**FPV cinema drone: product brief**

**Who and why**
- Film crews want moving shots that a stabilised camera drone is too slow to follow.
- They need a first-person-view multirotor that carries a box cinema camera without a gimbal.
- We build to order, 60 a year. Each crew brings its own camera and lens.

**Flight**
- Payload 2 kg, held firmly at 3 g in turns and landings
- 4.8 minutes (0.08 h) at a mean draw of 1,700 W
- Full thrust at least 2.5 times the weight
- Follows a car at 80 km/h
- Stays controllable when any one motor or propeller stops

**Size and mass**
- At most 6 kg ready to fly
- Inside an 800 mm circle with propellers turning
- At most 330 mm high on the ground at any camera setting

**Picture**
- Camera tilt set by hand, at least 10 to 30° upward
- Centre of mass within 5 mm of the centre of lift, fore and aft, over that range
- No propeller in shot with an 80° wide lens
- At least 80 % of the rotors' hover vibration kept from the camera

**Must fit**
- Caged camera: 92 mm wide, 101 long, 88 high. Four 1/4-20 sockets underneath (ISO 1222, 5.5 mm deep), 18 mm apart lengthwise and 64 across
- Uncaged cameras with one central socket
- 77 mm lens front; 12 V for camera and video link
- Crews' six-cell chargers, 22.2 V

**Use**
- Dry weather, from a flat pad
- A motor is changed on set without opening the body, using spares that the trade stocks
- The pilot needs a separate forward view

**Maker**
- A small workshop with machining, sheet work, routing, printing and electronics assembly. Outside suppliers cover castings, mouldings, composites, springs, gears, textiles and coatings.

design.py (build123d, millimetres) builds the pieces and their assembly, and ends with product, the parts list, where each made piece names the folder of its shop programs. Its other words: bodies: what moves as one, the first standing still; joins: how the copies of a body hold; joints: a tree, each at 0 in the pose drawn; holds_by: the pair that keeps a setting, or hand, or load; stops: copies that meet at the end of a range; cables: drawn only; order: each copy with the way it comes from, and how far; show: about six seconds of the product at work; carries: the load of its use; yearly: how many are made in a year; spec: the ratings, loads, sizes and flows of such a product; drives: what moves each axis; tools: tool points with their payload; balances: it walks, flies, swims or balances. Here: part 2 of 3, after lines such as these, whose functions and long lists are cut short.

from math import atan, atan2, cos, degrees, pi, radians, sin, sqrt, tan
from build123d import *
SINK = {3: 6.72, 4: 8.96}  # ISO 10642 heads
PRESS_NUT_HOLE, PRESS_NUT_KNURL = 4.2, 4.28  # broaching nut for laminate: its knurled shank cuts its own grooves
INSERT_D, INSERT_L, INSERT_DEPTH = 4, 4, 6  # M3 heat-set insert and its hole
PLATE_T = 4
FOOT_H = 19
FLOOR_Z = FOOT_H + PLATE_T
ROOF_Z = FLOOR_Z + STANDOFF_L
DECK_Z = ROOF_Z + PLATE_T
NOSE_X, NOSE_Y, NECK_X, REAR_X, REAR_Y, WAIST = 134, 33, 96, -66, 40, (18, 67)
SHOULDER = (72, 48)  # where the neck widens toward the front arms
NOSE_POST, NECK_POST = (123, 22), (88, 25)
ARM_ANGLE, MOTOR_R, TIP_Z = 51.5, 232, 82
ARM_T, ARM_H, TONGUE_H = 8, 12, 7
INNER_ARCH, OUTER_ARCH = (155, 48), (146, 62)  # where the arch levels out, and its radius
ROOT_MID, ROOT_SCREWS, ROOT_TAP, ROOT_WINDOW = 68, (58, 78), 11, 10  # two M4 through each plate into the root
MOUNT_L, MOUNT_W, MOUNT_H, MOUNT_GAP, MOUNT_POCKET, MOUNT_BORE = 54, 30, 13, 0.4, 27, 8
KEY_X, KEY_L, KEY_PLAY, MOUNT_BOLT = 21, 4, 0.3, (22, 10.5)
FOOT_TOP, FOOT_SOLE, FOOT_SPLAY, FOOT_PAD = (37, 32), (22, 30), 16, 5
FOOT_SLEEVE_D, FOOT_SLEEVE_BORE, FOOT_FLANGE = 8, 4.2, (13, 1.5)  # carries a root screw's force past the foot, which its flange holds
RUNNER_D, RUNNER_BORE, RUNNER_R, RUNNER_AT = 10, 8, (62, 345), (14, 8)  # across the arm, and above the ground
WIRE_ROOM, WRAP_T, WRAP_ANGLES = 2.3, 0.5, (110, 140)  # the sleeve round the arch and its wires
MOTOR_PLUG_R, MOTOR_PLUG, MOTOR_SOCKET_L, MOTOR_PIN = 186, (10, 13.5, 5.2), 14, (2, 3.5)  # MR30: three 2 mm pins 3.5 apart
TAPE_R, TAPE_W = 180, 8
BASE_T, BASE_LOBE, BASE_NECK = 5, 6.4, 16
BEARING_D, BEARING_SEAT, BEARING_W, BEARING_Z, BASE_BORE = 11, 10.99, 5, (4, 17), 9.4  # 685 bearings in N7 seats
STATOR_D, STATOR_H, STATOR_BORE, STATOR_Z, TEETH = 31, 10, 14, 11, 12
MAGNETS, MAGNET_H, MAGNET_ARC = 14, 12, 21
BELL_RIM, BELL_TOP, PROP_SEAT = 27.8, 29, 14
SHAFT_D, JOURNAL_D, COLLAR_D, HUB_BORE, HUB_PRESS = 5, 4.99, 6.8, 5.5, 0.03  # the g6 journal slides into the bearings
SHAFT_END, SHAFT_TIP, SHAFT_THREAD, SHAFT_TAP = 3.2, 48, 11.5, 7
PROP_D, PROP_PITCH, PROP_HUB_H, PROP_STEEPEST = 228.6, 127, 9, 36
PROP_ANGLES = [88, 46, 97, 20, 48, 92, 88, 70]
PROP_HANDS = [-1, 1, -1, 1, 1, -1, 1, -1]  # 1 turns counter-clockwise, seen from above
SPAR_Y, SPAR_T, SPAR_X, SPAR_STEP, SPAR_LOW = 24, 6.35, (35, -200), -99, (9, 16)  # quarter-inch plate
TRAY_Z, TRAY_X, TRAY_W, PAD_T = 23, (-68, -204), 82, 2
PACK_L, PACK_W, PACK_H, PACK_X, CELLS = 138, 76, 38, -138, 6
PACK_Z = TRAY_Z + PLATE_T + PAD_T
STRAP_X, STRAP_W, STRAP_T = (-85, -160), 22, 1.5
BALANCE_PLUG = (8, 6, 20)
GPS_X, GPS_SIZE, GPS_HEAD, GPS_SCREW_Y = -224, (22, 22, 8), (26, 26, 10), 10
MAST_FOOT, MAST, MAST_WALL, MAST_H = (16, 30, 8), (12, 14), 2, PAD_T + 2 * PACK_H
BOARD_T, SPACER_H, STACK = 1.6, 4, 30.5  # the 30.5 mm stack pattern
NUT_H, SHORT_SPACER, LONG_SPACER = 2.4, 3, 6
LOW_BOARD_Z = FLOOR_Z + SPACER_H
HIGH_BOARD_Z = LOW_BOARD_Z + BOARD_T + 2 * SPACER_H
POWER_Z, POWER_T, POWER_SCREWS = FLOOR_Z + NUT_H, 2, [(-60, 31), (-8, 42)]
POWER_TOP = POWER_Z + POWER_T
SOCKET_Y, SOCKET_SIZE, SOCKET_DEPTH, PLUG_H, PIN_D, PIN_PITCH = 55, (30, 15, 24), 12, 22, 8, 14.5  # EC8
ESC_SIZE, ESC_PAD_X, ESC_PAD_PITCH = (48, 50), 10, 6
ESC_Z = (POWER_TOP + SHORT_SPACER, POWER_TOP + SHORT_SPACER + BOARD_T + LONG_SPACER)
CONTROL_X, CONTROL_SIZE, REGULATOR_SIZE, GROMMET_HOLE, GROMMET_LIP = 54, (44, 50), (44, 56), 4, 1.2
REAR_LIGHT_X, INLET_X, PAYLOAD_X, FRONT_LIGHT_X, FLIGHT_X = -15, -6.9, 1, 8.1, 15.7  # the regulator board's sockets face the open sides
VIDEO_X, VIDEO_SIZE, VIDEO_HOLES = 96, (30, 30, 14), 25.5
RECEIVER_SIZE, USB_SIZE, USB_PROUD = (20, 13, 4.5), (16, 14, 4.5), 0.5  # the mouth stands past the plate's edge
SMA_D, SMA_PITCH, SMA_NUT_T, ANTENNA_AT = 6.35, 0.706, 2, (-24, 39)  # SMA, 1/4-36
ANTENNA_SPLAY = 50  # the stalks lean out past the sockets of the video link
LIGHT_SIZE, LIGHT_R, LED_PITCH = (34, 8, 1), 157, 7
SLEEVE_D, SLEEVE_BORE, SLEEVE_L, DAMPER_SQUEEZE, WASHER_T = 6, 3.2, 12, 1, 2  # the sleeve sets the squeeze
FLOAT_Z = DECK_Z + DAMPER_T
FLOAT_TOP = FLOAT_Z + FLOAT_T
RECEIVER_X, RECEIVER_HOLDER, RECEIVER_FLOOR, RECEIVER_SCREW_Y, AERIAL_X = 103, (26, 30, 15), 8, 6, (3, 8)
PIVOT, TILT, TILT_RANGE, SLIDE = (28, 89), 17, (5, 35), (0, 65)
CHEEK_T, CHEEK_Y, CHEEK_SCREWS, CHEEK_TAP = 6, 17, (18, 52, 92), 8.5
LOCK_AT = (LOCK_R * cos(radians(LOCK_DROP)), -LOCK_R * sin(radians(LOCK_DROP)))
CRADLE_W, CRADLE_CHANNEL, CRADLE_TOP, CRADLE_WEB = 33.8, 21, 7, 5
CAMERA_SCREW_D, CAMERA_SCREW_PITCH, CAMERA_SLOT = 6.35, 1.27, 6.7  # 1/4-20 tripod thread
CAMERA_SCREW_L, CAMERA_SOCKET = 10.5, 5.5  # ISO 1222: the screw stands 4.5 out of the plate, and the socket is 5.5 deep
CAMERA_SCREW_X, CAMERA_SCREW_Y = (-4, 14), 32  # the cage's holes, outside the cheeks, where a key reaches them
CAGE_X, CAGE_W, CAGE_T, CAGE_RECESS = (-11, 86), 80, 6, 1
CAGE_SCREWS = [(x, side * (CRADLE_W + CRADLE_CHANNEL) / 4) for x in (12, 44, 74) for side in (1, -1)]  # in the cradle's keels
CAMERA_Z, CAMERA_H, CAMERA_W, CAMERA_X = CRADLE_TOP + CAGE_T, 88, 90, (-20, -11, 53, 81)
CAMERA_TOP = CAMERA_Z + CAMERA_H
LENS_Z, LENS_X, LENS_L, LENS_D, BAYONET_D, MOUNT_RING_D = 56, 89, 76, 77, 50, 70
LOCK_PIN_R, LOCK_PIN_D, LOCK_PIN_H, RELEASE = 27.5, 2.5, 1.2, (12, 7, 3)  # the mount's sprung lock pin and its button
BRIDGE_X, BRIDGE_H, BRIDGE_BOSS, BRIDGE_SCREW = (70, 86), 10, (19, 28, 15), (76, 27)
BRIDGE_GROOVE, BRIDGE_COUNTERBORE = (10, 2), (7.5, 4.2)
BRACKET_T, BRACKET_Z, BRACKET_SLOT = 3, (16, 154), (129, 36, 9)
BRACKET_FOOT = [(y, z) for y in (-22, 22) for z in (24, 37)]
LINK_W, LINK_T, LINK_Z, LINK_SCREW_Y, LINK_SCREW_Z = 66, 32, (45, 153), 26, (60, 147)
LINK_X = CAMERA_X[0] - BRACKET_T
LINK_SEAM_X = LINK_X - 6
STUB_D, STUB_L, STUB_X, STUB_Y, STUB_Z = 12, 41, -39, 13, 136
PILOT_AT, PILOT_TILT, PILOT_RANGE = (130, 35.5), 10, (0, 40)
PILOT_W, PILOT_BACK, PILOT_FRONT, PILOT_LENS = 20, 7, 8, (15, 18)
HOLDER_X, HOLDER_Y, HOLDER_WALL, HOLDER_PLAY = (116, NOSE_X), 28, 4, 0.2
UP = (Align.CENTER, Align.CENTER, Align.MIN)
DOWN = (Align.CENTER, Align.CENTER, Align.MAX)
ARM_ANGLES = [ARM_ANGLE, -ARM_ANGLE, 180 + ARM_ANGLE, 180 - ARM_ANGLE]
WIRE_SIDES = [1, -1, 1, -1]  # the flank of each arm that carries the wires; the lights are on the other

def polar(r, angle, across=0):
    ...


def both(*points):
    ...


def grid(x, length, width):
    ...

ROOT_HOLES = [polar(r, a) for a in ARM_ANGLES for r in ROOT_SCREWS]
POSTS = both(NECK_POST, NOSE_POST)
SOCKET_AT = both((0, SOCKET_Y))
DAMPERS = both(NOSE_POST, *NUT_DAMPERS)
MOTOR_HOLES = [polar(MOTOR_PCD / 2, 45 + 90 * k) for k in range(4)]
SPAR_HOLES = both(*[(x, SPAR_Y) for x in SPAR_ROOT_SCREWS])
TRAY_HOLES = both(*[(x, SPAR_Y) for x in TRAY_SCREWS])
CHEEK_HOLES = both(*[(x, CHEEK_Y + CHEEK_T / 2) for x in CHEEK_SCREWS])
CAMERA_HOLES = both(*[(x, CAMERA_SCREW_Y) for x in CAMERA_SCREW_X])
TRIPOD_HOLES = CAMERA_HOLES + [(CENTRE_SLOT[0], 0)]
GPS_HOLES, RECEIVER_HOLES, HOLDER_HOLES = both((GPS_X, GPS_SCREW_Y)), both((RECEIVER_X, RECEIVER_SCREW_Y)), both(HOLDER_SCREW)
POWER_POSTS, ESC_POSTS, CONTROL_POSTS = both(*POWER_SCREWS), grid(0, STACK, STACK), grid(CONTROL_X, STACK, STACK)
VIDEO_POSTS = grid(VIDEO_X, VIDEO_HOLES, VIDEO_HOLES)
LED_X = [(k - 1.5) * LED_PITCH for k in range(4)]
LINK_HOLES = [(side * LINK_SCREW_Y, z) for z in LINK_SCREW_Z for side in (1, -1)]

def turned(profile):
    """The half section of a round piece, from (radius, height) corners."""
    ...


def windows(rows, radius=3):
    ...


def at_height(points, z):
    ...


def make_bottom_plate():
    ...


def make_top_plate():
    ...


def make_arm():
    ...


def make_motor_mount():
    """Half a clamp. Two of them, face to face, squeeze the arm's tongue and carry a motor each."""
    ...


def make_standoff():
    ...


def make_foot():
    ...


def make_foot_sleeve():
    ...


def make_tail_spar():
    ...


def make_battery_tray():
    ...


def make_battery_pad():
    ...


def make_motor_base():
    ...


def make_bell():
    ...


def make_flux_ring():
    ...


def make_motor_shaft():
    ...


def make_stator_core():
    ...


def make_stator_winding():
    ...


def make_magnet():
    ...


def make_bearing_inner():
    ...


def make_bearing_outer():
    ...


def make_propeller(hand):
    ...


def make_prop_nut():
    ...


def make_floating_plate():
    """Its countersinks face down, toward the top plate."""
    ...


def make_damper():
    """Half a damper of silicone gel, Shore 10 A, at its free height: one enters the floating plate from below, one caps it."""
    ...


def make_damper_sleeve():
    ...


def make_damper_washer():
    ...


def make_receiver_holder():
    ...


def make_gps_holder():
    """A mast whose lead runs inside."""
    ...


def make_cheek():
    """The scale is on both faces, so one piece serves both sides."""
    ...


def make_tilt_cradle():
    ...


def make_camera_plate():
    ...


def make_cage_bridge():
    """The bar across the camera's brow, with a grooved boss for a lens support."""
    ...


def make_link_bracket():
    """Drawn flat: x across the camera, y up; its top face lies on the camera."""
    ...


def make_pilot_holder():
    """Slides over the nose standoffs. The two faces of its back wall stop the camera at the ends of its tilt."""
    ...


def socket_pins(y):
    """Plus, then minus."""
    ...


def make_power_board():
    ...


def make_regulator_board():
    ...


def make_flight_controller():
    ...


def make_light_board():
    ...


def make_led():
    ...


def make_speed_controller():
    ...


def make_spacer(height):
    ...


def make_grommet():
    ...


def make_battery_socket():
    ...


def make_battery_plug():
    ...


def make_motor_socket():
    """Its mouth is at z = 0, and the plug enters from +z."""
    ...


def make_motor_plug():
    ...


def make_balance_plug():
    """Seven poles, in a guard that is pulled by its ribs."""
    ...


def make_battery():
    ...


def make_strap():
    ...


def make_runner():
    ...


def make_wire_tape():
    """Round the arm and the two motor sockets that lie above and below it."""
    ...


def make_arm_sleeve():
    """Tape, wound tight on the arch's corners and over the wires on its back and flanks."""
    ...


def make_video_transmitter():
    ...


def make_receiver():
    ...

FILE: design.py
def make_usb_socket():
    """USB type C: the mouth is 8.34 x 2.56."""
    with BuildPart() as unit:
        extrude(windows([(0, 0, *USB_SIZE[:2])], 1), USB_SIZE[2])
        with BuildSketch(Plane.XZ.offset(USB_SIZE[1] / 2)):
            with Locations((0, USB_SIZE[2] / 2)):
                SlotOverall(8.34, 2.56)
                Rectangle(6.7, 0.7, mode=Mode.SUBTRACT)
        extrude(amount=-6.2, mode=Mode.SUBTRACT)
    return unit.part


def make_gps():
    with BuildPart() as unit:
        Box(*GPS_SIZE[:2], GPS_SIZE[2] - 4, align=UP)
        Box(18, 18, GPS_SIZE[2], align=UP)  # patch antenna
    return unit.part


def make_antenna_socket():
    with BuildPart() as socket:
        with BuildSketch():
            RegularPolygon(4, 6, major_radius=False)
        extrude(amount=-4)
        Cylinder(SMA_D / 2, PLATE_T + SMA_NUT_T + 6, align=UP)
    return socket.part


def make_antenna_nut():
    with BuildPart() as nut:
        with BuildSketch():
            RegularPolygon(4, 6, major_radius=False)
        extrude(amount=SMA_NUT_T)
        Hole(SMA_D / 2)
    return nut.part


def make_video_antenna():
    tip = (-33, 0, 73)
    with BuildPart() as antenna:
        with BuildSketch():
            RegularPolygon(4, 6, major_radius=False)
        extrude(amount=9)
        Cylinder(3, 14, align=UP)
        with BuildLine():
            Spline((0, 0, 13), (-10, 0, 43), tip, tangents=[(0, 0, 1), (-0.6, 0, 0.8)])
        with BuildSketch(Plane.XY.offset(13)):
            Circle(1.6)
        sweep()
        with Locations(Pos(tip) * Pos(-2, 0, 3)):
            Sphere(7)
        with Locations(Rot(180, 0, 0)):
            Hole(SMA_D / 2, 7)
    return antenna.part


def make_pilot_camera():
    lens_d, reach = PILOT_LENS
    with BuildPart() as camera:
        with BuildSketch(Plane.YZ.offset(-PILOT_BACK)):
            RectangleRounded(PILOT_W, PILOT_W, 2)
        extrude(amount=PILOT_BACK + PILOT_FRONT)
        with BuildSketch(Plane.YZ):
            Circle(lens_d / 2 - 1.5)
        extrude(amount=reach - 5)
        with BuildSketch(Plane.YZ.offset(reach - 6)):
            Circle(lens_d / 2)
        extrude(amount=6)
        with Locations(Plane.YZ.offset(reach)):
            Hole(4, 1)
        with Locations(Plane.YZ.offset(PILOT_FRONT)):
            with GridLocations(14.5, 14.5, 2, 2):
                Hole(1.4, 1)
        with Locations(*[Pos(0, side * PILOT_W / 2) * Rot(-90 * side, 0, 0) for side in (1, -1)]):
            Hole(2 / 2, 5)
    return camera.part


def make_cinema_camera():
    back, rear, waist, front = CAMERA_X
    middle = CAMERA_Z + CAMERA_H / 2
    with BuildPart() as camera:
        with BuildSketch(Plane.YZ.offset(rear)) as body:
            with Locations((0, middle)):
                Rectangle(CAMERA_W - 3, CAMERA_H)
            chamfer(body.vertices().group_by(Axis.Y)[-1], 8)
            chamfer(body.vertices().group_by(Axis.Y)[0], 3)
        extrude(amount=waist - rear)
        with BuildPart() as frame:
            with Locations(((waist + front) / 2, 0, middle)):
                Box(front - waist, CAMERA_W + 2, CAMERA_H)
            chamfer(frame.edges().filter_by(Axis.X) + frame.edges().filter_by(Axis.Z).group_by(Axis.X)[-1], 4)
        with Locations(((back + rear) / 2, 0, middle)):
            Box(rear - back, LINK_W, CAMERA_H - 6)
        # Side panels, screw heads, sockets and buttons
        for side in (1, -1):
            with Locations(Pos(0, side * (CAMERA_W - 3) / 2) * Rot(-90 * side, 0, 0) * Rot(0, 0, 90 + 90 * side)):
                with Locations((-side * 32, 58)):
                    Box(34, 54, 2, mode=Mode.SUBTRACT)
                with Locations((-side * 3, 67)):
                    Cylinder(5, 5)
                with Locations((side * 4, 30), (-side * 17, 23)):
                    Cylinder(4, 4)
                with Locations((0, 47, 2)):
                    with GridLocations(6, 5, 3, 4):
                        Cylinder(1.4, 3.5, align=DOWN, mode=Mode.SUBTRACT)  # vent holes
                with Locations((side * 6, 87), (-side * 17, 32)):
                    Cylinder(1.8, 2)
                with Locations(*[(-side * x, z, 2.5) for x in (61, 72) for z in (22, 92)]):
                    Hole(2.4, 1.2)
        # Vents above and below the lens, and the screen on top
        with Locations((front, 0, LENS_Z + 1)):
            with Locations(*[(0, (k - 4.5) * 7, side * 39) for k in range(10) for side in (1, -1)]):
                Box(6, 4, 4, mode=Mode.SUBTRACT)
        with Locations((22, 0, CAMERA_TOP)):
            Box(46, 50, 1.6, mode=Mode.SUBTRACT)
        # Bayonet, with the sensor behind it
        with Locations(Pos(LENS_X, 0, LENS_Z) * Rot(0, 90, 0)):
            Cylinder(MOUNT_RING_D / 2, LENS_X - front, align=DOWN)
            with Locations((0, 0, -4)):
                Cylinder(BAYONET_D / 2 + 2.3, 2.3, align=DOWN, mode=Mode.SUBTRACT)
                with PolarLocations(BAYONET_D / 2, 3):
                    with Locations((0, -8.6)):
                        Box(6, 3, 2.3, align=DOWN)  # the lugs turn up to these stops
            Hole(BAYONET_D / 2, 20)
            with PolarLocations(BAYONET_D / 2 - 3, 3, start_angle=60):
                Box(11, 18, 5, align=DOWN, mode=Mode.SUBTRACT)
            with Locations((0, LOCK_PIN_R - 2 + RELEASE[0] / 2)):
                Box(RELEASE[1], RELEASE[0], RELEASE[2] + LOCK_PIN_H + 0.5, align=DOWN, mode=Mode.SUBTRACT)
        # Tapped holes
        with Locations(*[Pos(x, y, CAMERA_Z) * Rot(180, 0, 0) for x, y in TRIPOD_HOLES]):
            Hole(CAMERA_SCREW_D / 2, CAMERA_SOCKET)
        with Locations(*at_height(both(BRIDGE_SCREW), CAMERA_TOP), *[Pos(back, y, z) * Rot(0, -90, 0) for y, z in BRACKET_FOOT]):
            Hole(4 / 2, 8)
    return camera.part


def make_lens():
    front = LENS_D / 2
    with BuildPart() as lens:
        revolve(turned([(0, -6), (BAYONET_D / 2 - 0.05, -6), (BAYONET_D / 2 - 0.05, 0), (30, 0), (31, 2), (31, 11), (32, 12), (32, 24), (31.2, 24.5),
                        (31.2, 26), (32.5, 27), (32.5, 49), (31.8, 49.5), (32.5, 53), (front - 1, 62), (front, 64), (front, 67), (front - 0.6, 67.5),
                        (front, 68), (front, LENS_L), (front - 2, LENS_L), (front - 2, LENS_L - 4), (front - 6, LENS_L - 4), (front - 6, LENS_L - 6),
                        (23, LENS_L - 9), (23, LENS_L - 12), (25, LENS_L - 12), (25, LENS_L - 14), (0, LENS_L - 14)]), Axis.Z)
        with Locations((0, 0, 38)):
            with PolarLocations(32.5, 48):
                Box(1, 1.6, 18, mode=Mode.SUBTRACT)  # ribs of the focus ring
        with Locations((0, 0, -5)):
            with PolarLocations(BAYONET_D / 2 - 2, 3):
                Box(6, 14, 2)  # bayonet lugs
        with Locations((0, LOCK_PIN_R)):
            Cylinder(LOCK_PIN_D / 2 + 0.05, LOCK_PIN_H + 0.3, align=UP, mode=Mode.SUBTRACT)  # the lock pin drops in here
    return lens.part


def make_lens_release():
    """The camera's lock pin, on its button. A spring inside the mount keeps it in the lens's flange"""
    with BuildPart() as release:
        with Locations((0, LOCK_PIN_R - 2 + RELEASE[0] / 2)):
            Box(RELEASE[1], RELEASE[0], RELEASE[2], align=DOWN)
        with Locations((0, LOCK_PIN_R)):
            Cylinder(LOCK_PIN_D / 2, LOCK_PIN_H, align=UP)
    return release.part


def make_front_element():
    with BuildPart() as glass:
        with BuildSketch(Plane.XZ):
            with BuildLine():
                Polyline((0, LENS_L - 1), (0, LENS_L - 14), (24.9, LENS_L - 14), (24.9, LENS_L - 12), (22.9, LENS_L - 12), (22.9, LENS_L - 9))
                TangentArc((0, LENS_L - 1), (22.9, LENS_L - 9), tangent=(1, 0))
            make_face()
        revolve(axis=Axis.Z)
    return glass.part


def stub_seats():
    upright = [Pos(STUB_X, side * STUB_Y, LINK_Z[1]) for side in (1, -1)]
    return upright + [Pos(STUB_X, side * LINK_W / 2, STUB_Z) * Rot(-90 * side, 0, 0) for side in (1, -1)]


def make_video_link():
    with BuildPart() as link:
        with Locations((LINK_X - LINK_T / 2, 0, sum(LINK_Z) / 2)):
            Box(LINK_T, LINK_W, LINK_Z[1] - LINK_Z[0])
        chamfer(link.edges().filter_by(Axis.X), 4)
        with Locations(*[(LINK_X - LINK_T, (k - 3) * 7, 88) for k in range(7)]):
            Box(5, 3, 66, mode=Mode.SUBTRACT)  # cooling ribs
        with Locations((LINK_X - LINK_T, 0, LINK_Z[1] - 12)):
            Box(8, LINK_W - 8, 20)
        with Locations(*[(LINK_SEAM_X, y, sum(LINK_Z) / 2) for y in (LINK_W / 2, -LINK_W / 2)]):
            Box(0.8, 1, LINK_Z[1] - LINK_Z[0], mode=Mode.SUBTRACT)  # the seam of the case's lid
        with Locations(*[(LINK_SEAM_X, 0, z) for z in LINK_Z]):
            Box(0.8, LINK_W, 1, mode=Mode.SUBTRACT)
        with Locations(*stub_seats()):
            Cylinder(SMA_D / 2, 7, align=UP)
        for side in (1, -1):
            with Locations(Pos(STUB_X, side * LINK_W / 2, 93) * Rot(-90 * side, 0, 0)):  # BNC sockets
                Cylinder(6.5, 7, align=UP)
                Cylinder(4.8, 24, align=UP)
                with Locations((0, 0, 16)):
                    Cylinder(6.5, 6, align=UP)
                with Locations((0, 0, 24)):
                    Hole(3, 4)
            with Locations(*[Pos(STUB_X, side * LINK_W / 2, z) * Rot(-90 * side, 0, 0) for z in (113, 58)]):
                Cylinder(5, 5, align=UP)  # knob and power inlet
        with Locations(*[Pos(LINK_X, y, z) * Rot(0, 90, 0) for y, z in LINK_HOLES]):
            Hole(3 / 2, 7)
    return link.part


def make_stub_antenna():
    with BuildPart() as stub:
        Cylinder(STUB_D / 2, STUB_L, align=UP)
        fillet(stub.edges().sort_by(Axis.Z)[-1], 3)
        with Locations(Rot(180, 0, 0)):
            Hole(SMA_D / 2, 8)
    return stub.part


# ======== Fasteners
HEADS = {"socket": {2: (3.8, 2, 1.5), 3: (5.5, 3, 2.5), 4: (7, 4, 3), CAMERA_SCREW_D: (12, 2.8, 3.97)},
         "button": {3: (5.7, 1.65, 2), 4: (7.6, 2.2, 2.5)},
         "sunk": {3: (SINK[3], 1.86, 2), 4: (SINK[4], 2.48, 2.5)}}  # across, high, key


def make_screw(kind, d, length):
    across, high, key = HEADS[kind][d]
    r, head = d / 2, across / 2
    top = {"socket": [(r, 0), (head, 0), (head, 0.9 * high), (0.9 * head, high), (0, high)],
           "button": [(r, 0), (head, 0), (head, 0.15 * high), (0.8 * head, 0.65 * high), (0.48 * head, high), (0, high)],
           "sunk": [(r, -high), (head, 0), (0, 0)]}[kind]
    with BuildPart() as screw:
        revolve(turned([(0, -length), (0.76 * r, -length), (r, 0.12 * d - length)] + top), Axis.Z)
        with BuildSketch(Plane.XY.offset(top[-1][1])):
            RegularPolygon(key / 2, 6, major_radius=False)
        extrude(amount=-0.6 * high, mode=Mode.SUBTRACT)
    return screw.part


def make_washer(bore, outside, thickness):
    with BuildPart() as washer:
        Cylinder(outside / 2, thickness, align=UP)
        Hole(bore / 2)
    return washer.part


def make_o_ring():
    with BuildPart() as ring:
        Torus((SHAFT_D + 1) / 2, 1 / 2)
    return ring.part


def make_stack_nut():
    with BuildPart() as nut:
        with BuildSketch():
            RegularPolygon(5.5 / 2, 6, major_radius=False)
        extrude(amount=2.4)
        Cylinder(2.5, 4, align=UP)
        Hole(3 / 2)
    return nut.part


def make_board_nut():
    with BuildPart() as nut:
        with BuildSketch():
            RegularPolygon(5.5 / 2, 6, major_radius=False)
        extrude(amount=NUT_H)
        Hole(3 / 2)
    return nut.part


def make_press_nut():
    with BuildPart() as nut:
        Cylinder(5.6 / 2, 1.5, align=UP)
        Cylinder(PRESS_NUT_KNURL / 2, 1.5, align=DOWN)
        Hole(3 / 2)
    return nut.part


def make_insert():
    with BuildPart() as insert:
        Cylinder(INSERT_D / 2, INSERT_L, align=DOWN)
        Hole(3 / 2)
    return insert.part


# ======== Places
FLIP, ON_EDGE = Rot(180, 0, 0), Rot(90, 0, 0)
ARMS = [Rot(0, 0, a) for a in ARM_ANGLES]
MOUNTS = [arm * Pos(MOTOR_R, 0, TIP_Z) * way for way in (Rot(0, 0, 0), FLIP) for arm in ARMS]
MOTORS = [mount * Pos(0, 0, MOUNT_H / 2) for mount in MOUNTS]
PROPS = [Pos((motor * Pos(0, 0, BELL_TOP + PROP_HUB_H / 2)).position) * Rot(0, 0, a) for motor, a in zip(MOTORS, PROP_ANGLES)]
LIGHTS = [arm * Pos(LIGHT_R, -side * ARM_T / 2, TIP_Z - 0.3) * Rot(90 * side, 0, 0) for arm, side in zip(ARMS, WIRE_SIDES)]
CRADLE = Pos(PIVOT[0], 0, PIVOT[1]) * Rot(0, -TILT, 0)
LENS = CRADLE * Pos(LENS_X, 0, LENS_Z) * Rot(0, 90, 0)
BRACKET = CRADLE * Plane.YZ.offset(LINK_X).location
PILOT = Pos(PILOT_AT[0], 0, PILOT_AT[1]) * Rot(0, -PILOT_TILT, 0)
TILT_SEATS = [CRADLE * Pos(x, side * (CHEEK_Y + CHEEK_T), z) * Rot(-90 * side, 0, 0) for x, z in ((0, 0), LOCK_AT) for side in (1, -1)]
SOCKETS = [Pos(x, y, POWER_TOP) for x, y in SOCKET_AT]
MOTOR_SOCKETS = [mount * Plane.YZ.offset(MOTOR_PLUG_R - MOTOR_R).location * Pos(0, (ARM_H + MOTOR_PLUG[2]) / 2) for mount in MOUNTS]
BALANCE_PLUGS = [Pos(PACK_X - PACK_L / 2 + 9, -(PACK_W + BALANCE_PLUG[1]) / 2, PACK_Z + 13),
                 Pos(PACK_X - (PACK_L + BALANCE_PLUG[1]) / 2, 6 - PACK_W / 2, PACK_Z + 1.5 * PACK_H) * Rot(0, 0, -90)]
USB = (Pos((NECK_X + SHOULDER[0]) / 2, -(NOSE_Y + SHOULDER[1]) / 2, FLOOR_Z) * Rot(0, 0, degrees(atan2(SHOULDER[1] - NOSE_Y, NECK_X - SHOULDER[0])))
       * Pos(0, USB_SIZE[1] / 2 - USB_PROUD))
TRAY_TOP = TRAY_Z + PLATE_T


def on(points, z, way=Rot(0, 0, 0)):
    return [Pos(x, y, z) * way for x, y in points]


if __name__ == "__main__":
    arm, mount, standoff, foot, spar = make_arm(), make_motor_mount(), make_standoff(), make_foot(), make_tail_spar()
    base, bell, ring, shaft = make_motor_base(), make_bell(), make_flux_ring(), make_motor_shaft()
    core, winding, magnet = make_stator_core(), make_stator_winding(), make_magnet()
    inner, outer, o_ring, prop_nut = make_bearing_inner(), make_bearing_outer(), make_o_ring(), make_prop_nut()
    propeller = {hand: make_propeller(hand) for hand in (1, -1)}
    damper, sleeve, washer, cheek = make_damper(), make_damper_sleeve(), make_damper_washer(), make_cheek()
    esc, grommet, light, led = make_speed_controller(), make_grommet(), make_light_board(), make_led()
    spacer, short_spacer, long_spacer = (make_spacer(height) for height in (SPACER_H, SHORT_SPACER, LONG_SPACER))
    socket, plug, battery, strap, pad = make_battery_socket(), make_battery_plug(), make_battery(), make_strap(), make_battery_pad()
    sma, sma_nut, antenna, stub = make_antenna_socket(), make_antenna_nut(), make_video_antenna(), make_stub_antenna()
    tape, arm_sleeve, foot_sleeve, runner = make_wire_tape(), make_arm_sleeve(), make_foot_sleeve(), make_runner()
    motor_socket, motor_plug, balance_plug = make_motor_socket(), make_motor_plug(), make_balance_plug()
    stack_nut, board_nut, press_nut, insert = make_stack_nut(), make_board_nut(), make_press_nut(), make_insert()
    end_washer, wedge_washer = make_washer(3.2, 7, 0.5), make_washer(4.4, 7.6, 1.8)
    sunk = {size: make_screw("sunk", *size) for size in ((3, 8), (3, 10), (3, 12), (4, 12))}
    button = {size: make_screw("button", *size) for size in ((3, 6), (3, 8), (3, 10), (3, 12), (3, 16), (3, 20), (3, 25), (4, 10))}
    cap = {size: make_screw("socket", *size) for size in ((2, 8), (3, 8), (4, 12), (4, 14), (4, 20), (CAMERA_SCREW_D, CAMERA_SCREW_L))}
    washer_z = DECK_Z + SLEEVE_L

    assembly = Compound(children=[
        Pos(0, 0, FOOT_H) * make_bottom_plate(),  # Bottom plate-1
        Pos(0, 0, ROOF_Z) * make_top_plate(),  # Top plate-1
        *[place * Pos(0, ARM_T / 2, 0) * ON_EDGE * arm for place in ARMS],  # Arm
        *[place * standoff for place in on(POSTS, FLOOR_Z)],  # Standoff
        *[place * Pos(ROOT_MID, 0, 0) * foot for place in ARMS],  # Foot
        *[place * Pos(RUNNER_R[0], *RUNNER_AT) * Rot(0, 90, 0) * runner for place in ARMS],  # Runner
        *[place * foot_sleeve for place in on(ROOT_HOLES, FOOT_H - FOOT_PAD)],  # Foot sleeve
        *[place * cap[4, 20] for place in on(ROOT_HOLES, FOOT_H - FOOT_PAD - FOOT_FLANGE[1], FLIP)],  # Foot screw
        *[place * sunk[4, 12] for place in on(ROOT_HOLES, DECK_Z)],  # Arm screw
        *[place * button[3, 10] for place in on(POSTS, FOOT_H, FLIP)],  # Bottom screw
        *[place * sunk[3, 10] for place in on(both(NECK_POST), DECK_Z)],  # Top screw
        *[Pos(0, side * SPAR_Y + SPAR_T / 2, 0) * ON_EDGE * spar for side in (1, -1)],  # Tail spar
        *[place * sunk[3, 12] for place in on(SPAR_HOLES, FLOOR_Z)],  # Spar screw
        *[place * sunk[3, 10] for place in on(TRAY_HOLES, TRAY_TOP)],  # Tray screw
        Pos(0, 0, TRAY_Z) * make_battery_tray(),  # Battery tray-1
        *[place * pad for place in on(both((PACK_X, SPAR_Y + 1)), TRAY_TOP)],  # Battery pad
        *[Pos(PACK_X, 0, PACK_Z + k * PACK_H) * battery for k in range(2)],  # Battery
        *[place * balance_plug for place in BALANCE_PLUGS],  # Balance plug
        *[Pos(x, 0, TRAY_Z) * strap for x in STRAP_X],  # Battery strap
        *[place * mount for place in MOUNTS],  # Motor mount
        *[place * Pos(side * MOUNT_BOLT[0], MOUNT_BOLT[1], 0) * button[3, 12] for place in MOTORS for side in (1, -1)],  # Mount screw
        *[place * hole * sunk[3, 8] for place in MOUNTS for hole in on(MOTOR_HOLES, TONGUE_H / 2, FLIP)],  # Motor screw
        *[place * base for place in MOTORS],  # Motor base
        *[place * core for place in MOTORS],  # Stator core
        *[place * winding for place in MOTORS],  # Stator winding
        *[place * Pos(0, 0, z) * outer for place in MOTORS for z in BEARING_Z],  # Bearing outer ring
        *[place * Pos(0, 0, z) * inner for place in MOTORS for z in BEARING_Z],  # Bearing inner ring
        *[place * shaft for place in MOTORS],  # Motor shaft
        *[place * bell for place in MOTORS],  # Bell
        *[place * ring for place in MOTORS],  # Flux ring
        *[place * Rot(0, 0, k * 360 / MAGNETS) * magnet for place in MOTORS for k in range(MAGNETS)],  # Magnet
        *[place * Pos(0, 0, (SHAFT_END + BEARING_Z[0]) / 2) * o_ring for place in MOTORS],  # Preload ring
        *[place * Pos(0, 0, SHAFT_END) * FLIP * end_washer for place in MOTORS],  # Shaft washer
        *[place * Pos(0, 0, SHAFT_END - 0.5) * FLIP * button[3, 6] for place in MOTORS],  # Shaft screw
        *[place * propeller[1] for place, hand in zip(PROPS, PROP_HANDS) if hand > 0],  # Propeller CCW
        *[place * propeller[-1] for place, hand in zip(PROPS, PROP_HANDS) if hand < 0],  # Propeller CW
        *[place * Pos(0, 0, BELL_TOP + PROP_HUB_H) * prop_nut for place in MOTORS],  # Propeller nut
        *[place * light for place in LIGHTS[:2]],  # Front light board
        *[place * light for place in LIGHTS[2:]],  # Rear light board
        *[place * Pos(x, 0, LIGHT_SIZE[2]) * led for place in LIGHTS[:2] for x in LED_X],  # Red LED
        *[place * Pos(x, 0, LIGHT_SIZE[2]) * led for place in LIGHTS[2:] for x in LED_X],  # Green LED
        *[place * motor_socket for place in MOTOR_SOCKETS],  # Motor socket
        *[place * motor_plug for place in MOTOR_SOCKETS],  # Motor plug
        *[place * Pos(TAPE_R, 0, TIP_Z) * tape for place in ARMS],  # Wire tape
        *[place * ON_EDGE * arm_sleeve for place in ARMS],  # Arm sleeve
        Pos(0, 0, POWER_Z) * make_power_board(),  # Power board-1
        *[place * socket for place in SOCKETS],  # Battery socket
        *[place * Pos(0, 0, SOCKET_SIZE[2]) * plug for place in SOCKETS],  # Battery plug
        *[Pos(0, 0, z) * esc for z in ESC_Z],  # Speed controller
        Pos(CONTROL_X, 0, LOW_BOARD_Z) * make_regulator_board(),  # Regulator board-1
        Pos(CONTROL_X, 0, HIGH_BOARD_Z) * make_flight_controller(),  # Flight controller-1
        *[place * board_nut for place in on(POWER_POSTS + ESC_POSTS, FLOOR_Z)],  # Board nut
        *[place * short_spacer for place in on(ESC_POSTS, POWER_TOP)],  # Short spacer
        *[place * long_spacer for place in on(ESC_POSTS, ESC_Z[0] + BOARD_T)],  # Long spacer
        *[place * spacer for place in on(CONTROL_POSTS, LOW_BOARD_Z + BOARD_T)],  # Board spacer
        *[place * grommet for place in on(CONTROL_POSTS, HIGH_BOARD_Z)],  # Grommet
        *[place * button[3, 16] for place in on(POWER_POSTS, FOOT_H, FLIP)],  # Power board screw
        *[place * button[3, 25] for place in on(ESC_POSTS + CONTROL_POSTS, FOOT_H, FLIP)],  # Stack screw
        *[place * stack_nut for place in on(CONTROL_POSTS, FLOOR_Z) + on(POWER_POSTS, POWER_TOP) + on(ESC_POSTS, ESC_Z[1] + BOARD_T)],  # Stack nut
        *[place * stack_nut for place in on(CONTROL_POSTS, HIGH_BOARD_Z + BOARD_T + GROMMET_LIP)],  # Stack nut
        Pos(VIDEO_X, 0, FLOOR_Z) * make_video_transmitter(),  # Video transmitter-1
        *[place * cap[2, 8] for place in on(VIDEO_POSTS, FOOT_H, FLIP)],  # Transmitter screw
        USB * make_usb_socket(),  # USB socket-1
        *[place * sma for place in on(both(ANTENNA_AT), ROOF_Z)],  # Antenna socket
        *[place * sma_nut for place in on(both(ANTENNA_AT), DECK_Z)],  # Antenna nut
        *[Pos(x, y, DECK_Z + SMA_NUT_T) * Rot(0, 0, -ANTENNA_SPLAY if y > 0 else ANTENNA_SPLAY) * antenna for x, y in both(ANTENNA_AT)],  # Video antenna
        Pos(0, 0, FLOOR_Z) * make_pilot_holder(),  # Pilot camera holder-1
        *[place * button[3, 8] for place in on(HOLDER_HOLES, FOOT_H, FLIP)],  # Holder screw
        PILOT * make_pilot_camera(),  # Pilot camera-1
        *[PILOT * Pos(0, side * (PILOT_W / 2 + HOLDER_WALL), 0) * Rot(-90 * side, 0, 0) * cap[2, 8] for side in (1, -1)],  # Pilot camera screw
        Pos(0, 0, FLOAT_Z) * make_floating_plate(),  # Floating plate-1
        *[place * damper for place in on(DAMPERS, DECK_Z - DAMPER_SQUEEZE) + on(DAMPERS, washer_z + DAMPER_SQUEEZE, FLIP)],  # Damper
        *[place * sleeve for place in on(DAMPERS, DECK_Z)],  # Damper sleeve
        *[place * washer for place in on(DAMPERS, washer_z)],  # Damper washer
        *[place * button[3, 25] for place in on(DAMPERS[:2], washer_z + WASHER_T)],  # Nose damper screw
        *[place * button[3, 20] for place in on(DAMPERS[2:], washer_z + WASHER_T)],  # Damper screw
        *[place * press_nut for place in on(DAMPERS[2:], ROOF_Z, FLIP)],  # Press nut
        *[place * insert for place in on(HOLDER_HOLES, FLOOR_Z, FLIP) + on(RECEIVER_HOLES, FLOAT_TOP, FLIP) + on(GPS_HOLES, TRAY_TOP, FLIP)],  # Insert
        Pos(RECEIVER_X, 0, FLOAT_TOP) * make_receiver_holder(),  # Receiver holder-1
        *[place * sunk[3, 8] for place in on(RECEIVER_HOLES, FLOAT_Z, FLIP)],  # Receiver holder screw
        Pos(RECEIVER_X, 0, FLOAT_TOP + RECEIVER_FLOOR) * make_receiver(),  # Receiver-1
        Pos(GPS_X, 0, TRAY_TOP) * make_gps_holder(),  # GPS holder-1
        *[place * button[3, 8] for place in on(GPS_HOLES, TRAY_Z, FLIP)],  # GPS holder screw
        Pos(GPS_X, 0, TRAY_TOP + MAST_H - GPS_SIZE[2]) * make_gps(),  # GPS module-1
        *[Pos(0, y, 0) * ON_EDGE * cheek for y in (CHEEK_Y + CHEEK_T, -CHEEK_Y)],  # Cheek
        *[place * sunk[3, 10] for place in on(CHEEK_HOLES, FLOAT_Z, FLIP)],  # Cheek screw
        CRADLE * make_tilt_cradle(),  # Tilt cradle-1
        *[place * wedge_washer for place in TILT_SEATS],  # Wedge washer
        *[place * Pos(0, 0, 1.8) * cap[4, 14] for place in TILT_SEATS],  # Tilt screw
        CRADLE * Pos(0, 0, CRADLE_TOP) * make_camera_plate(),  # Camera plate-1
        *[CRADLE * place * sunk[3, 12] for place in on(CAGE_SCREWS, CAMERA_Z - CAGE_RECESS)],  # Camera plate screw
        *[CRADLE * place * cap[CAMERA_SCREW_D, CAMERA_SCREW_L] for place in on(CAMERA_HOLES, CRADLE_TOP, FLIP)],  # Camera screw
        CRADLE * make_cinema_camera(),  # Cinema camera-1
        LENS * make_lens(),  # Lens-1
        LENS * make_front_element(),  # Front element-1
        LENS * make_lens_release(),  # Lens release-1
        CRADLE * Pos(0, 0, CAMERA_TOP) * make_cage_bridge(),  # Cage bridge-1
        *[CRADLE * place * cap[4, 12] for place in on(both(BRIDGE_SCREW), CAMERA_TOP + BRIDGE_H - BRIDGE_COUNTERBORE[1])],  # Bridge screw
        BRACKET * make_link_bracket(),  # Link bracket-1
        *[BRACKET * place * button[4, 10] for place in on(BRACKET_FOOT, 0, FLIP)],  # Bracket screw
        *[BRACKET * place * sunk[3, 8] for place in on(LINK_HOLES[:2], BRACKET_T)],  # Lower link screw
        *[BRACKET * place * cap[3, 8] for place in on(LINK_HOLES[2:], BRACKET_T)],  # Upper link screw
        CRADLE * make_video_link(),  # Video link-1
        *[CRADLE * place * stub for place in stub_seats()],  # Stub antenna
    ])


# ======== The product
def copies(name, first, last=None):
    """Copies 1 to first, or first to last."""
    return [f"{name}-{k}" for k in (range(first, last + 1) if last else range(1, first + 1))]


def share(name, each, m):
    """The copies that belong to motor or light m."""
    return copies(name, each * (m - 1) + 1, each * m)


def spot(place, *point):
    return [round(v, 3) for v in (place * Pos(*point)).position]


def way(place, *direction):
    return [round(v, 4) for v in (place * Pos(*direction)).position - place.position]


def put(names, direction=None, travel=30, **more):
    step = {"put": [names] if isinstance(names, str) else names, **more}
    return {**step, "from": list(direction), "travel": travel} if direction else step


def made(name, material, finish, **more):
    return {name: {"folder": name.lower().replace(" ", "_"), "material": material, "finish": finish, **more}}


def unit(name, finish, grams, **more):
    return {"bought": name, "finish": finish, "grams": grams, **more}


def screw(size, locked=True):
    """Every screw has thread lock, unless a locknut or wedge washers keep it tight."""
    return {"bought": size + " with thread lock" * locked, "finish": "blackened steel"}


def thread(d, start, end, male=False):
    pitch = {2: 0.4, 3: 0.5, 4: 0.7, 5: 0.8}.get(d)
    return {"male": male, "d": d, "pitch": pitch, "from": list(start), "to": list(end)}


def inch_thread(pitch, start, end, male=False):
    return {**thread(6.35, start, end, male), "pitch": pitch}


ABOVE, BELOW, LEFT, RIGHT = (0, 0, 1), (0, 0, -1), (0, 1, 0), (0, -1, 0)
ALONG_LENS, CAMERA_UP, CAMERA_DOWN, BEHIND = way(CRADLE, 1, 0, 0), way(CRADLE, 0, 0, 1), way(CRADLE, 0, 0, -1), way(CRADLE, -1, 0, 0)
ROTORS = [f"{corner} {level} rotor" for level in ("upper", "lower") for corner in ("front left", "front right", "rear right", "rear left")]
PROPELLERS = [f"Propeller {'CCW' if hand > 0 else 'CW'}-{PROP_HANDS[:m + 1].count(hand)}" for m, hand in enumerate(PROP_HANDS)]
LIGHT_BOARDS = copies("Front light board", 2) + copies("Rear light board", 2)
LEDS = [share(f"{colour} LED", 4, k) for colour in ("Red", "Green") for k in (1, 2)]
PAYLOAD = ["Cinema camera-1", "Lens-1", "Front element-1", "Lens release-1", "Cage bridge-1", "Link bracket-1", "Video link-1",
           *copies("Camera screw", 4), *copies("Bridge screw", 2),
           *copies("Bracket screw", 4), *copies("Lower link screw", 2), *copies("Upper link screw", 2), *copies("Stub antenna", 4)]
CARBON, NYLON, BOARD = "#1d1e20 plastic", "#202022 plastic", "#15161a plastic"
BLACK, GREY, RED = "#1b1b1d anodised aluminium", "#3a3a3c anodised aluminium", "#a3182a anodised aluminium"
LAMINATE, HARD_ALLOY, ALLOY = "phenolic laminate", "aluminium 7075-T6", "aluminium 6061-T6"
MOTOR = "outrunner motor 3110, 900 rpm/V, 25 V 45 A, balanced"
PACK = "lithium polymer battery 6S 22.2 V 4000 mAh 100C, with balance lead"
CAMERA = "box cinema camera in a cage with 1/4-20 holes, 12 V 18 W"
LENS_NAME = "wide-angle cine lens 12 mm f/2.8, 77 mm front"


def motor_rotor(m):
    return [*(f"{name}-{m}" for name in ("Motor shaft", "Bell", "Flux ring", "Preload ring", "Shaft washer", "Shaft screw")),
            *share("Bearing inner ring", 2, m), *share("Magnet", MAGNETS, m)]


def motor_on_mount(m):
    back = way(MOTORS[m - 1], 0, 0, -1)
    motor = [f"Motor base-{m}", f"Stator core-{m}", f"Stator winding-{m}", *share("Bearing outer ring", 2, m), *motor_rotor(m)]
    return {"group": f"motor {m}", "steps": [put(motor), put(f"Motor mount-{m}", back), put(share("Motor screw", 4, m), back)]}

def arm_tip(k):
    """The upper half lies on the tongue; the lower is held under it, and both are screwed up before the next arm is begun."""
    return [put(f"@motor {k}", ABOVE), put(f"@motor {k + 4}", BELOW), put(share("Mount screw", 2, k), ABOVE, 50), put(share("Mount screw", 2, k + 4), BELOW, 50),
            *[step for m, side in ((k, 1), (k + 4, -1)) for step in (
                put(f"Motor socket-{m}", (0, 0, side), 12), put(f"Motor plug-{m}", path=[way(ARMS[k - 1], 7, 0, 0), [0, 0, side * 15]]))]]


def cable(d, points, finish="black rubber", end="frame", moving=0):
    """A lead through points; the last `moving` of them ride on the body `end`."""
    points = [Vector(p) for p in points]
    steps = [(b - a).normalized() for a, b in zip(points, points[1:])]
    ways = [steps[0], *[(a + b).normalized() for a, b in zip(steps, steps[1:])], steps[-1]]
    bodies = ["frame"] * (len(points) - moving) + [end] * moving
    return {"d": d, "finish": finish, "through": [[body, [round(v, 2) for v in p], [round(v, 3) for v in w]] for body, p, w in zip(bodies, points, ways)]}


def twin(d, points, across):
    """A red and a black core side by side; at the first point they lie apart along `across`."""
    across, cores = Vector(across), ([], [])
    for _, point, heading in cable(d, points)["through"]:
        across = (across - Vector(heading) * across.dot(Vector(heading))).normalized()
        for core, side in zip(cores, (1, -1)):
            core.append(Vector(point) + across * side * 0.55 * d)
    return [cable(d, core, colour) for core, colour in zip(cores, ("red rubber", "black rubber"))]


def on_arm(k, r, across, z):
    return spot(ARMS[k], r, across * WIRE_SIDES[k], z)


def on_arch(angle, across):
    """Along, across and height of a wire that lies on the back of an arch."""
    along, up = polar(OUTER_ARCH[1] + WIRE_ROOM / 2, angle)
    return (OUTER_ARCH[0] + along, across, TIP_Z + ARM_H / 2 - OUTER_ARCH[1] + up)


def phase_wires(m):
    """Three 18 AWG wires from a speed controller, out of the body and along the arm to a socket; and the motor's own three, from its plug."""
    k, upper = (m - 1) % 4, m <= 4
    sx, sy = (1 if v > 0 else -1 for v in on_arm(k, 1, 0, 0)[:2])
    z, flank, side = ESC_Z[upper] + BOARD_T + 1.3, (ARM_T + WIRE_ROOM) / 2, 1 if upper else -1
    socket, plug_z = MOTOR_PLUG_R - MOTOR_SOCKET_L, TIP_Z + side * (ARM_H + MOTOR_PLUG[2]) / 2
    # along, across, height, and how the three wires spread across, upward and along
    if upper:
        route = [(*p, 2.1, 0, 0) for p in ((54, 8, z), (76, 7.6, z), (84, 7.6, z + 2), *map(on_arch, (158, 149, 140, 125, 110, 97), (7.4, 4, 0.6, 0, 0, 0)), (156, 0, 89.3))]
    else:
        route = [(54, 8, z, 2.1, 0, 0), (76, 7.6, z, 2.1, 0, 0), (88, 6.8, z + 3, 1.5, 1.2, -0.9), (97, flank + 0.2, 44, 0, 1.2, -1.8), (104, flank, 55, 0, 1.1, -1.8),
                 (114.5, flank, 68.5, 0, 1.5, -1.5), (133, flank, 78.5, 0, 2, -0.6), (148, flank + 0.5, 78, 0.3, 2.1, 0), (158, 4.8, 73.6, 1.8, 1.4, 0)]
    route += [(socket - 4, 0.2 * (not upper), plug_z, MOTOR_PIN[1], 0, 0), (socket, 0, plug_z, MOTOR_PIN[1], 0, 0)]
    tail = [(MOTOR_PLUG_R + MOTOR_PLUG[0], MOTOR_PIN[1], 8.6), (204, 2.6, 8.6), (214, 2.1, 9), (219.5, 2.1, 11.4), (221, 2.1, 13.9)]  # along, spread, off the arm's middle
    return [wire for n in (-1, 0, 1) for wire in (
        cable(2, [(sx * (ESC_PAD_X - n * ESC_PAD_PITCH), sy * 22, z), (sx * (ESC_PAD_X - n * 5.8), sy * 26, z), (sx * (ESC_PAD_X + 6 - n * 4), sy * 36, z),
                  *[on_arm(k, r + n * dr, c + n * dc, h + n * dz) for r, c, h, dc, dz, dr in route]]),
        cable(2, [on_arm(k, r, n * spread, TIP_Z + side * h) for r, spread, h in tail]))]


def sided(side, *points):
    """Points given for the left side, on the side asked for."""
    return [(x, side * y, z) for x, y, z in points]


def regulator_socket(x):
    return (CONTROL_X + x, REGULATOR_SIZE[1] / 2 - 0.5, REGULATOR_Z)


def light_lead(k):
    inside = [regulator_socket(FRONT_LIGHT_X), (62, 33, 30.8), (59.5, 42, 33)] if k < 2 else [
        regulator_socket(REAR_LIGHT_X), (38.5, 31, 31.4), (34, 33, 34.4), (27, 30.5, 36.8), (18, 29, 37.1), (-20, 29, 37.1), (-30, 31, 37), (-38, 36.5, 37)]
    outside = [(72, -8, 36), (84, -6, 38), (98, -4.9, 47), (114.5, -4.7, 68.5), (131, -4.9, 79), (138, -5.5, 81.5), (141.5, -5.5, 81.7)]
    return twin(1, (sided(1 if on_arm(k, 1, 0, 0)[1] > 0 else -1, *inside) + [on_arm(k, *p) for p in outside])[::-1], ABOVE)


def pack_leads(side, z):
    """Two 8 AWG leads leave a pack at height z and arch, outside the antenna, into the top of its plug."""
    plus = [(PACK_FRONT, 30, z), (-63.5, 33, z + 0.5), (-56, 43, z + 5), (-47, 55, (z + 98) / 2), (-34, 62, 92), (-17, 63, 97), (-3, 60, 93.5), (5.5, 56, 84)]
    minus = [(PACK_FRONT, 22, z), (-62, 23.5, z + 0.5), (-52, 32, z + 3), (-43.5, 43.5, (z + 94) / 2), (-34.5, 52, 86 + (z - 60) / 6), (-24, 55, 91), (-13, 55, 87)]
    return [cable(6, sided(side, *route, (x, y, PLUG_TOP + 3), (x, y, PLUG_TOP)), colour)
            for route, (x, y), (_, colour) in zip((plus, minus), socket_pins(SOCKET_Y), POLES)]


def camera_spots(*points):
    return [spot(CRADLE, *p) for p in points]


PLUG_TOP, PACK_FRONT, PACK_REAR = POWER_TOP + SOCKET_SIZE[2] + PLUG_H, PACK_X + PACK_L / 2, PACK_X - PACK_L / 2
REGULATOR_Z, CONTROL_Z, VIDEO_TOP = LOW_BOARD_Z + BOARD_T + 2, HIGH_BOARD_Z + BOARD_T + 1.5, FLOOR_Z + VIDEO_SIZE[2]
REAR_EDGE, FRONT_EDGE, SIDE_EDGE = CONTROL_X - CONTROL_SIZE[0] / 2 + 0.5, CONTROL_X + CONTROL_SIZE[0] / 2 - 0.5, CONTROL_SIZE[1] / 2 - 0.5
FEED_Z = [z + BOARD_T + 2.55 for z in ESC_Z]
RECEIVER_Z = FLOAT_TOP + RECEIVER_FLOOR + RECEIVER_SIZE[2] / 2
PAYLOAD_RISE = [regulator_socket(PAYLOAD_X), (55, 33, 31.5), (52, 37, 36), (44, 35, 41.5), (35, 33.5, 43.2), (28.5, 33, 47), (27, 33, 53), (28, 35, 62)]
CORNER_THRUST = 42  # newtons; 32 A turns each propeller at 13,000 rpm, and a coaxial pair then lifts about three times its share
POLES = ((1, "red rubber"), (-1, "black rubber"))

product = {
    "name": "FPV cinema drone with camera",
    "yearly": 60,
    "pieces": {
        **made("Bottom plate", LAMINATE, CARBON), **made("Top plate", LAMINATE, CARBON), **made("Arm", ALLOY, BLACK),
        **made("Floating plate", LAMINATE, CARBON), **made("Battery tray", LAMINATE, CARBON), **made("Damper washer", LAMINATE, CARBON),
        **made("Standoff", HARD_ALLOY, BLACK), **made("Tail spar", HARD_ALLOY, BLACK), **made("Motor mount", HARD_ALLOY, BLACK),
        **made("Cheek", HARD_ALLOY, BLACK), **made("Tilt cradle", ALLOY, BLACK), **made("Camera plate", ALLOY, GREY),
        **made("Cage bridge", ALLOY, GREY), **made("Link bracket", "aluminium 5052-H32", GREY), **made("Foot sleeve", HARD_ALLOY, BLACK),
        **made("Damper", "silicone", "#8c8c90 plastic"), **made("Damper sleeve", "brass C360", "brass"), **made("Battery pad", "rubber", "black rubber"),
        **made("Foot", "PA12", NYLON), **made("Pilot camera holder", "PA12", NYLON), **made("Receiver holder", "PA12", NYLON), **made("GPS holder", "PA12", NYLON),
        **made("Power board", "FR4", BOARD), **made("Regulator board", "FR4", BOARD), **made("Flight controller", "FR4", BOARD),
        **made("Front light board", "FR4", BOARD), **made("Rear light board", "FR4", BOARD),
        # One bought motor, 78 g
        "Motor base": unit(MOTOR, BLACK, 5, material=HARD_ALLOY, threads=[thread(3, (x, y, 0), (x, y, BASE_T)) for x, y in MOTOR_HOLES]),
        "Stator core": unit(MOTOR, "#3f5a48 paint", 19, material="electrical steel M270-35A"), "Stator winding": unit(MOTOR, "copper", 14, material="copper"),
        "Bell": unit(MOTOR, RED, 5.6, material=HARD_ALLOY), "Flux ring": unit(MOTOR, "#1b1b1d paint", 14.6, material="mild steel S235"),
        "Motor shaft": unit(MOTOR, "steel", 4, threads=[thread(5, (0, 0, SHAFT_TIP - SHAFT_THREAD), (0, 0, SHAFT_TIP), male=True),
                                                        thread(3, (0, 0, SHAFT_END), (0, 0, SHAFT_END + SHAFT_TAP))]),
        "Magnet": unit(MOTOR, "nickel", 0.8), "Bearing outer ring": unit(MOTOR, "steel", 1.3), "Bearing inner ring": unit(MOTOR, "steel", 0.6),
        "Preload ring": unit(MOTOR, "black rubber", 0.02, material="rubber"), "Shaft washer": unit(MOTOR, "zinc steel", 0.1),
        "Shaft screw": unit(MOTOR, "blackened steel", 0.5, threads=[thread(3, (0, 0, 0), (0, 0, -6), male=True)]),
        "Propeller CCW": unit("propeller 9 x 5, three blades, counter-clockwise", "#30343e plastic", 14, material="PA6-GF30"),
        "Propeller CW": unit("propeller 9 x 5, three blades, clockwise", "#30343e plastic", 14, material="PA6-GF30"),
        "Propeller nut": unit("flanged locknut DIN 6926 M5", "blackened steel", 2, threads=[thread(5, (0, 0, 0), (0, 0, 7))]),
        "Battery": unit(PACK, "#8fe05a plastic", 658), "Balance plug": unit(PACK, "#e8641e plastic", 2),
        "Battery strap": unit("hook-and-loop battery strap 22 mm with buckle", "#1f2a22 plastic", 8, material="fabric"),
        "Battery socket": unit("EC8 board socket, 180 A", "black plastic", 18), "Battery plug": unit("EC8 cable plug, 180 A", "#2a62c0 plastic", 20),
        "Motor socket": unit("MR30 three-pole socket, 30 A", "black plastic", 1.2), "Motor plug": unit("MR30 three-pole plug, 30 A", "black plastic", 1),
        "Speed controller": unit("four-channel speed controller 3-8S 35 V 80 A, with an adjustable current limit", "#26282c paint", 32),
        **{name: unit(f"nylon spacer M3, 6 x {height}", "black plastic", 0.025 * height, material="PA6")
           for name, height in (("Board spacer", SPACER_H), ("Short spacer", SHORT_SPACER), ("Long spacer", LONG_SPACER))},
        "Grommet": unit("silicone board grommet M3", "#2a62c0 plastic", 0.15, material="silicone"),
        "Red LED": unit("LED 3528 red 2 V 20 mA", "#ff2a1a plastic", 0.04), "Green LED": unit("LED 3528 green 3 V 20 mA", "#50ff40 plastic", 0.04),
        "Wire tape": unit(f"cloth harness tape {TAPE_W} mm", "black plastic", 0.3, material="fabric"),
        "Arm sleeve": unit("self-adhesive cloth harness tape 25 mm", "black plastic", 1, material="fabric"),
        "Runner": unit("pultruded carbon tube 10 x 8 mm, 283 mm long", CARBON, 13),
        "Video transmitter": unit("digital video transmitter 5.8 GHz, 12 V 10 W", "#55585c paint", 28,
                                  threads=[thread(2, (x, y, 0), (x, y, 4.5)) for x, y in grid(0, VIDEO_HOLES, VIDEO_HOLES)]),
        "Receiver": unit("radio receiver 2.4 GHz, 5 V 0.5 W", "black plastic", 3),
        "USB socket": unit("USB-C socket on a lead, 5 V", "black plastic", 3),
        "GPS module": unit("GPS and compass module 5 V 0.2 W", "#2c2c2e plastic", 8),
        "Antenna socket": unit("SMA bulkhead socket", "brass", 3, threads=[inch_thread(SMA_PITCH, (0, 0, 0), (0, 0, PLATE_T + SMA_NUT_T + 6), male=True)]),
        "Antenna nut": unit("SMA panel nut 1/4-36", "brass", 0.4, threads=[inch_thread(SMA_PITCH, (0, 0, 0), (0, 0, SMA_NUT_T))]),
        "Video antenna": unit("5.8 GHz antenna on a stalk, SMA", "#2b2c30 plastic", 7, threads=[inch_thread(SMA_PITCH, (0, 0, 0), (0, 0, 7))]),
        "Pilot camera": unit("FPV camera 20 mm, 5 V 1 W", "#8a8c90 paint", 9,
                             threads=[thread(2, (0, side * PILOT_W / 2, 0), (0, side * (PILOT_W / 2 - 5), 0)) for side in (1, -1)]),
        "Cinema camera": unit(CAMERA, "#19191c paint", 779, threads=[
            *[inch_thread(CAMERA_SCREW_PITCH, (x, y, CAMERA_Z), (x, y, CAMERA_Z + CAMERA_SOCKET)) for x, y in TRIPOD_HOLES],
            *[thread(4, (x, y, CAMERA_TOP), (x, y, CAMERA_TOP - 8)) for x, y in both(BRIDGE_SCREW)],
            *[thread(4, (CAMERA_X[0], y, z), (CAMERA_X[0] + 8, y, z)) for y, z in BRACKET_FOOT]]),
        "Lens release": unit(CAMERA, "blackened steel", 1),
        "Lens": unit(LENS_NAME, "#1c1c20 paint", 560), "Front element": unit(LENS_NAME, "#4a4058 plastic", 50, material="glass"),
        "Video link": unit("wireless SDI video link, 12 V 8 W", "#232427 paint", 200, threads=[
            *[thread(3, (LINK_X, y, z), (LINK_X - 7, y, z)) for y, z in LINK_HOLES],
            *[inch_thread(SMA_PITCH, spot(seat, 0, 0, 0), spot(seat, 0, 0, 7), male=True) for seat in stub_seats()]]),
        "Stub antenna": unit("5 GHz stub antenna, SMA", "#26272a plastic", 6, threads=[inch_thread(SMA_PITCH, (0, 0, 0), (0, 0, 8))]),
        "Camera screw": unit("camera screw 1/4-20 x 10.5, low 12 mm head, with a locking patch", "blackened steel", 4.5,
                             threads=[inch_thread(CAMERA_SCREW_PITCH, (0, 0, 0), (0, 0, -CAMERA_SCREW_L), male=True)]),
        "Wedge washer": unit("wedge-locking washer pair M4", "zinc steel", 0.4),
        "Press nut": unit("broaching nut M3 for laminate, knurled shank", "zinc steel", 0.3, threads=[thread(3, (0, 0, -1.5), (0, 0, 1.5))]),
        "Stack nut": {"bought": "ISO10511 M3"}, "Board nut": {"bought": "ISO4032 M3"}, "Insert": {"bought": f"INSERT M3x{INSERT_L}"},
        "Foot screw": screw("ISO4762 M4x20"), "Arm screw": screw("ISO10642 M4x12"), "Bottom screw": screw("ISO7380 M3x10"),
        "Top screw": screw("ISO10642 M3x10"), "Spar screw": screw("ISO10642 M3x12"), "Tray screw": screw("ISO10642 M3x10"),
        "Mount screw": screw("ISO7380 M3x12"), "Motor screw": screw("ISO10642 M3x8"), "Holder screw": screw("ISO7380 M3x8"),
        "Power board screw": screw("ISO7380 M3x16", locked=False), "Stack screw": screw("ISO7380 M3x25", locked=False),
        "Transmitter screw": screw("ISO4762 M2x8"), "Pilot camera screw": screw("ISO4762 M2x8"), "Nose damper screw": screw("ISO7380 M3x25"),
        "Damper screw": screw("ISO7380 M3x20"), "GPS holder screw": screw("ISO7380 M3x8"), "Receiver holder screw": screw("ISO10642 M3x8"),
        "Cheek screw": screw("ISO10642 M3x10"), "Tilt screw": screw("ISO4762 M4x14", locked=False), "Camera plate screw": screw("ISO10642 M3x12"),
        "Bridge screw": screw("ISO4762 M4x12"), "Bracket screw": screw("ISO7380 M4x10"), "Lower link screw": screw("ISO10642 M3x8"),
        "Upper link screw": screw("ISO4762 M3x8"),
    },
    "bodies": {
        "frame": ["Bottom plate-1"],
        **{name: [*motor_rotor(m), f"Propeller nut-{m}", PROPELLERS[m - 1]] for m, name in enumerate(ROTORS, 1)},
        "cradle": ["Tilt cradle-1", "Camera plate-1", *copies("Camera plate screw", 6), *copies("Tilt screw", 4), *copies("Wedge washer", 4)],
        "camera": PAYLOAD,
        "pilot camera": ["Pilot camera-1", *copies("Pilot camera screw", 2)],
    },
    "joins": [
        *[[nut, "Top plate-1", "press"] for nut in copies("Press nut", 4)],
        *[[insert, f"{holder} holder-1", "press"] for k, holder in enumerate(("Pilot camera", "Receiver", "GPS"), 1) for insert in share("Insert", 2, k)],
        *[[pad, "Battery tray-1", "glue"] for pad in copies("Battery pad", 2)],
        # The straps close by buckle and hook-and-loop
        *[[strap, held, "tie"] for strap in copies("Battery strap", 2) for held in ("Battery tray-1", *copies("Battery", 2))],
        *[[f"Battery socket-{k}", "Power board-1", "solder"] for k in (1, 2)],
        # Plugs are held by their sprung pins, and pulled by hand
        *[[f"{kind} plug-{k}", f"{kind} socket-{k}", "press"] for kind, count in (("Battery", 2), ("Motor", 8)) for k in range(1, count + 1)],
        *[[f"Motor socket-{m}", f"Arm-{(m - 1) % 4 + 1}", "glue"] for m in range(1, 9)],  # double-sided tape
        *[[light, f"Arm-{k}", "glue"] for k, light in enumerate(LIGHT_BOARDS, 1)],  # double-sided tape
        *[[led, light, "solder"] for leds, light in zip(LEDS, LIGHT_BOARDS) for led in leds],
        *[[f"Wire tape-{k}", f"Motor socket-{m}", "tie"] for k in range(1, 5) for m in (k, k + 4)],
        *[[f"Arm sleeve-{k}", f"Arm-{k}", "glue"] for k in range(1, 5)],  # the tape is self-adhesive
        *[[f"Runner-{k}", f"Foot-{k}", "glue"] for k in range(1, 5)],
        ["Receiver-1", "Receiver holder-1", "glue"], ["USB socket-1", "Bottom plate-1", "glue"], ["GPS module-1", "GPS holder-1", "glue"],  # double-sided tape
    ],
    "joints": [
        *[{"name": name, "type": "hinge", "on": "frame", "moves": name, "at": spot(motor, 0, 0, STATOR_Z), "axis": [0, 0, hand]}
          for name, motor, hand in zip(ROTORS, MOTORS, PROP_HANDS)],
        {"name": "camera tilt", "type": "hinge", "on": "frame", "moves": "cradle", "at": spot(CRADLE, 0, 0, 0), "axis": list(RIGHT),
         "range": [v - TILT for v in TILT_RANGE], "holds_by": ["Wedge washer-3", "Cheek-1"]},  # all four screws clamp, and are slackened to set it
        {"name": "balance slide", "type": "slide", "on": "cradle", "moves": "camera", "at": spot(CRADLE, sum(CAMERA_SCREW_X) / 2, 0, CAMERA_Z),
         "axis": ALONG_LENS, "range": list(SLIDE), "holds_by": ["Camera screw-1", "Camera plate-1"]},
        {"name": "pilot camera tilt", "type": "hinge", "on": "frame", "moves": "pilot camera", "at": spot(PILOT, 0, 0, 0), "axis": list(RIGHT),
         "range": [v - PILOT_TILT for v in PILOT_RANGE], "holds_by": ["Pilot camera screw-1", "Pilot camera holder-1"]},
    ],
    "stops": [
        *[{"joint": "camera tilt", "at": v - TILT, "between": ["Tilt screw-3", "Cheek-1"]} for v in TILT_RANGE],
        *[{"joint": "balance slide", "at": v, "between": [name, "Camera plate-1"]} for v, name in zip(SLIDE, ("Camera screw-1", "Camera screw-3"))],
        *[{"joint": "pilot camera tilt", "at": v - PILOT_TILT, "between": ["Pilot camera-1", "Pilot camera holder-1"]} for v in PILOT_RANGE],
    ],
    # 0.0106 N m/A: 0.19 N m at 18 A, and 0.34 N m at the speed controllers' limit of 32 A, which turns the propeller at 13,000 rpm
    "drives": [{"joint": name, "by": [f"Stator core-{m}", f"Flux ring-{m}"], "rated": 0.19, "peak": 0.34, "speed": 13000 * 6, "brake": False}
               for m, name in enumerate(ROTORS, 1)],
    "tools": [{"on": "Camera plate-1", "at": spot(CRADLE, sum(CAMERA_SCREW_X) / 2, 0, LENS_Z), "payload_kg": 2}],
    "balances": True,
    "carries": [{"on": ["Camera plate-1"], "newtons": 60}],  # the payload in a 3 g turn
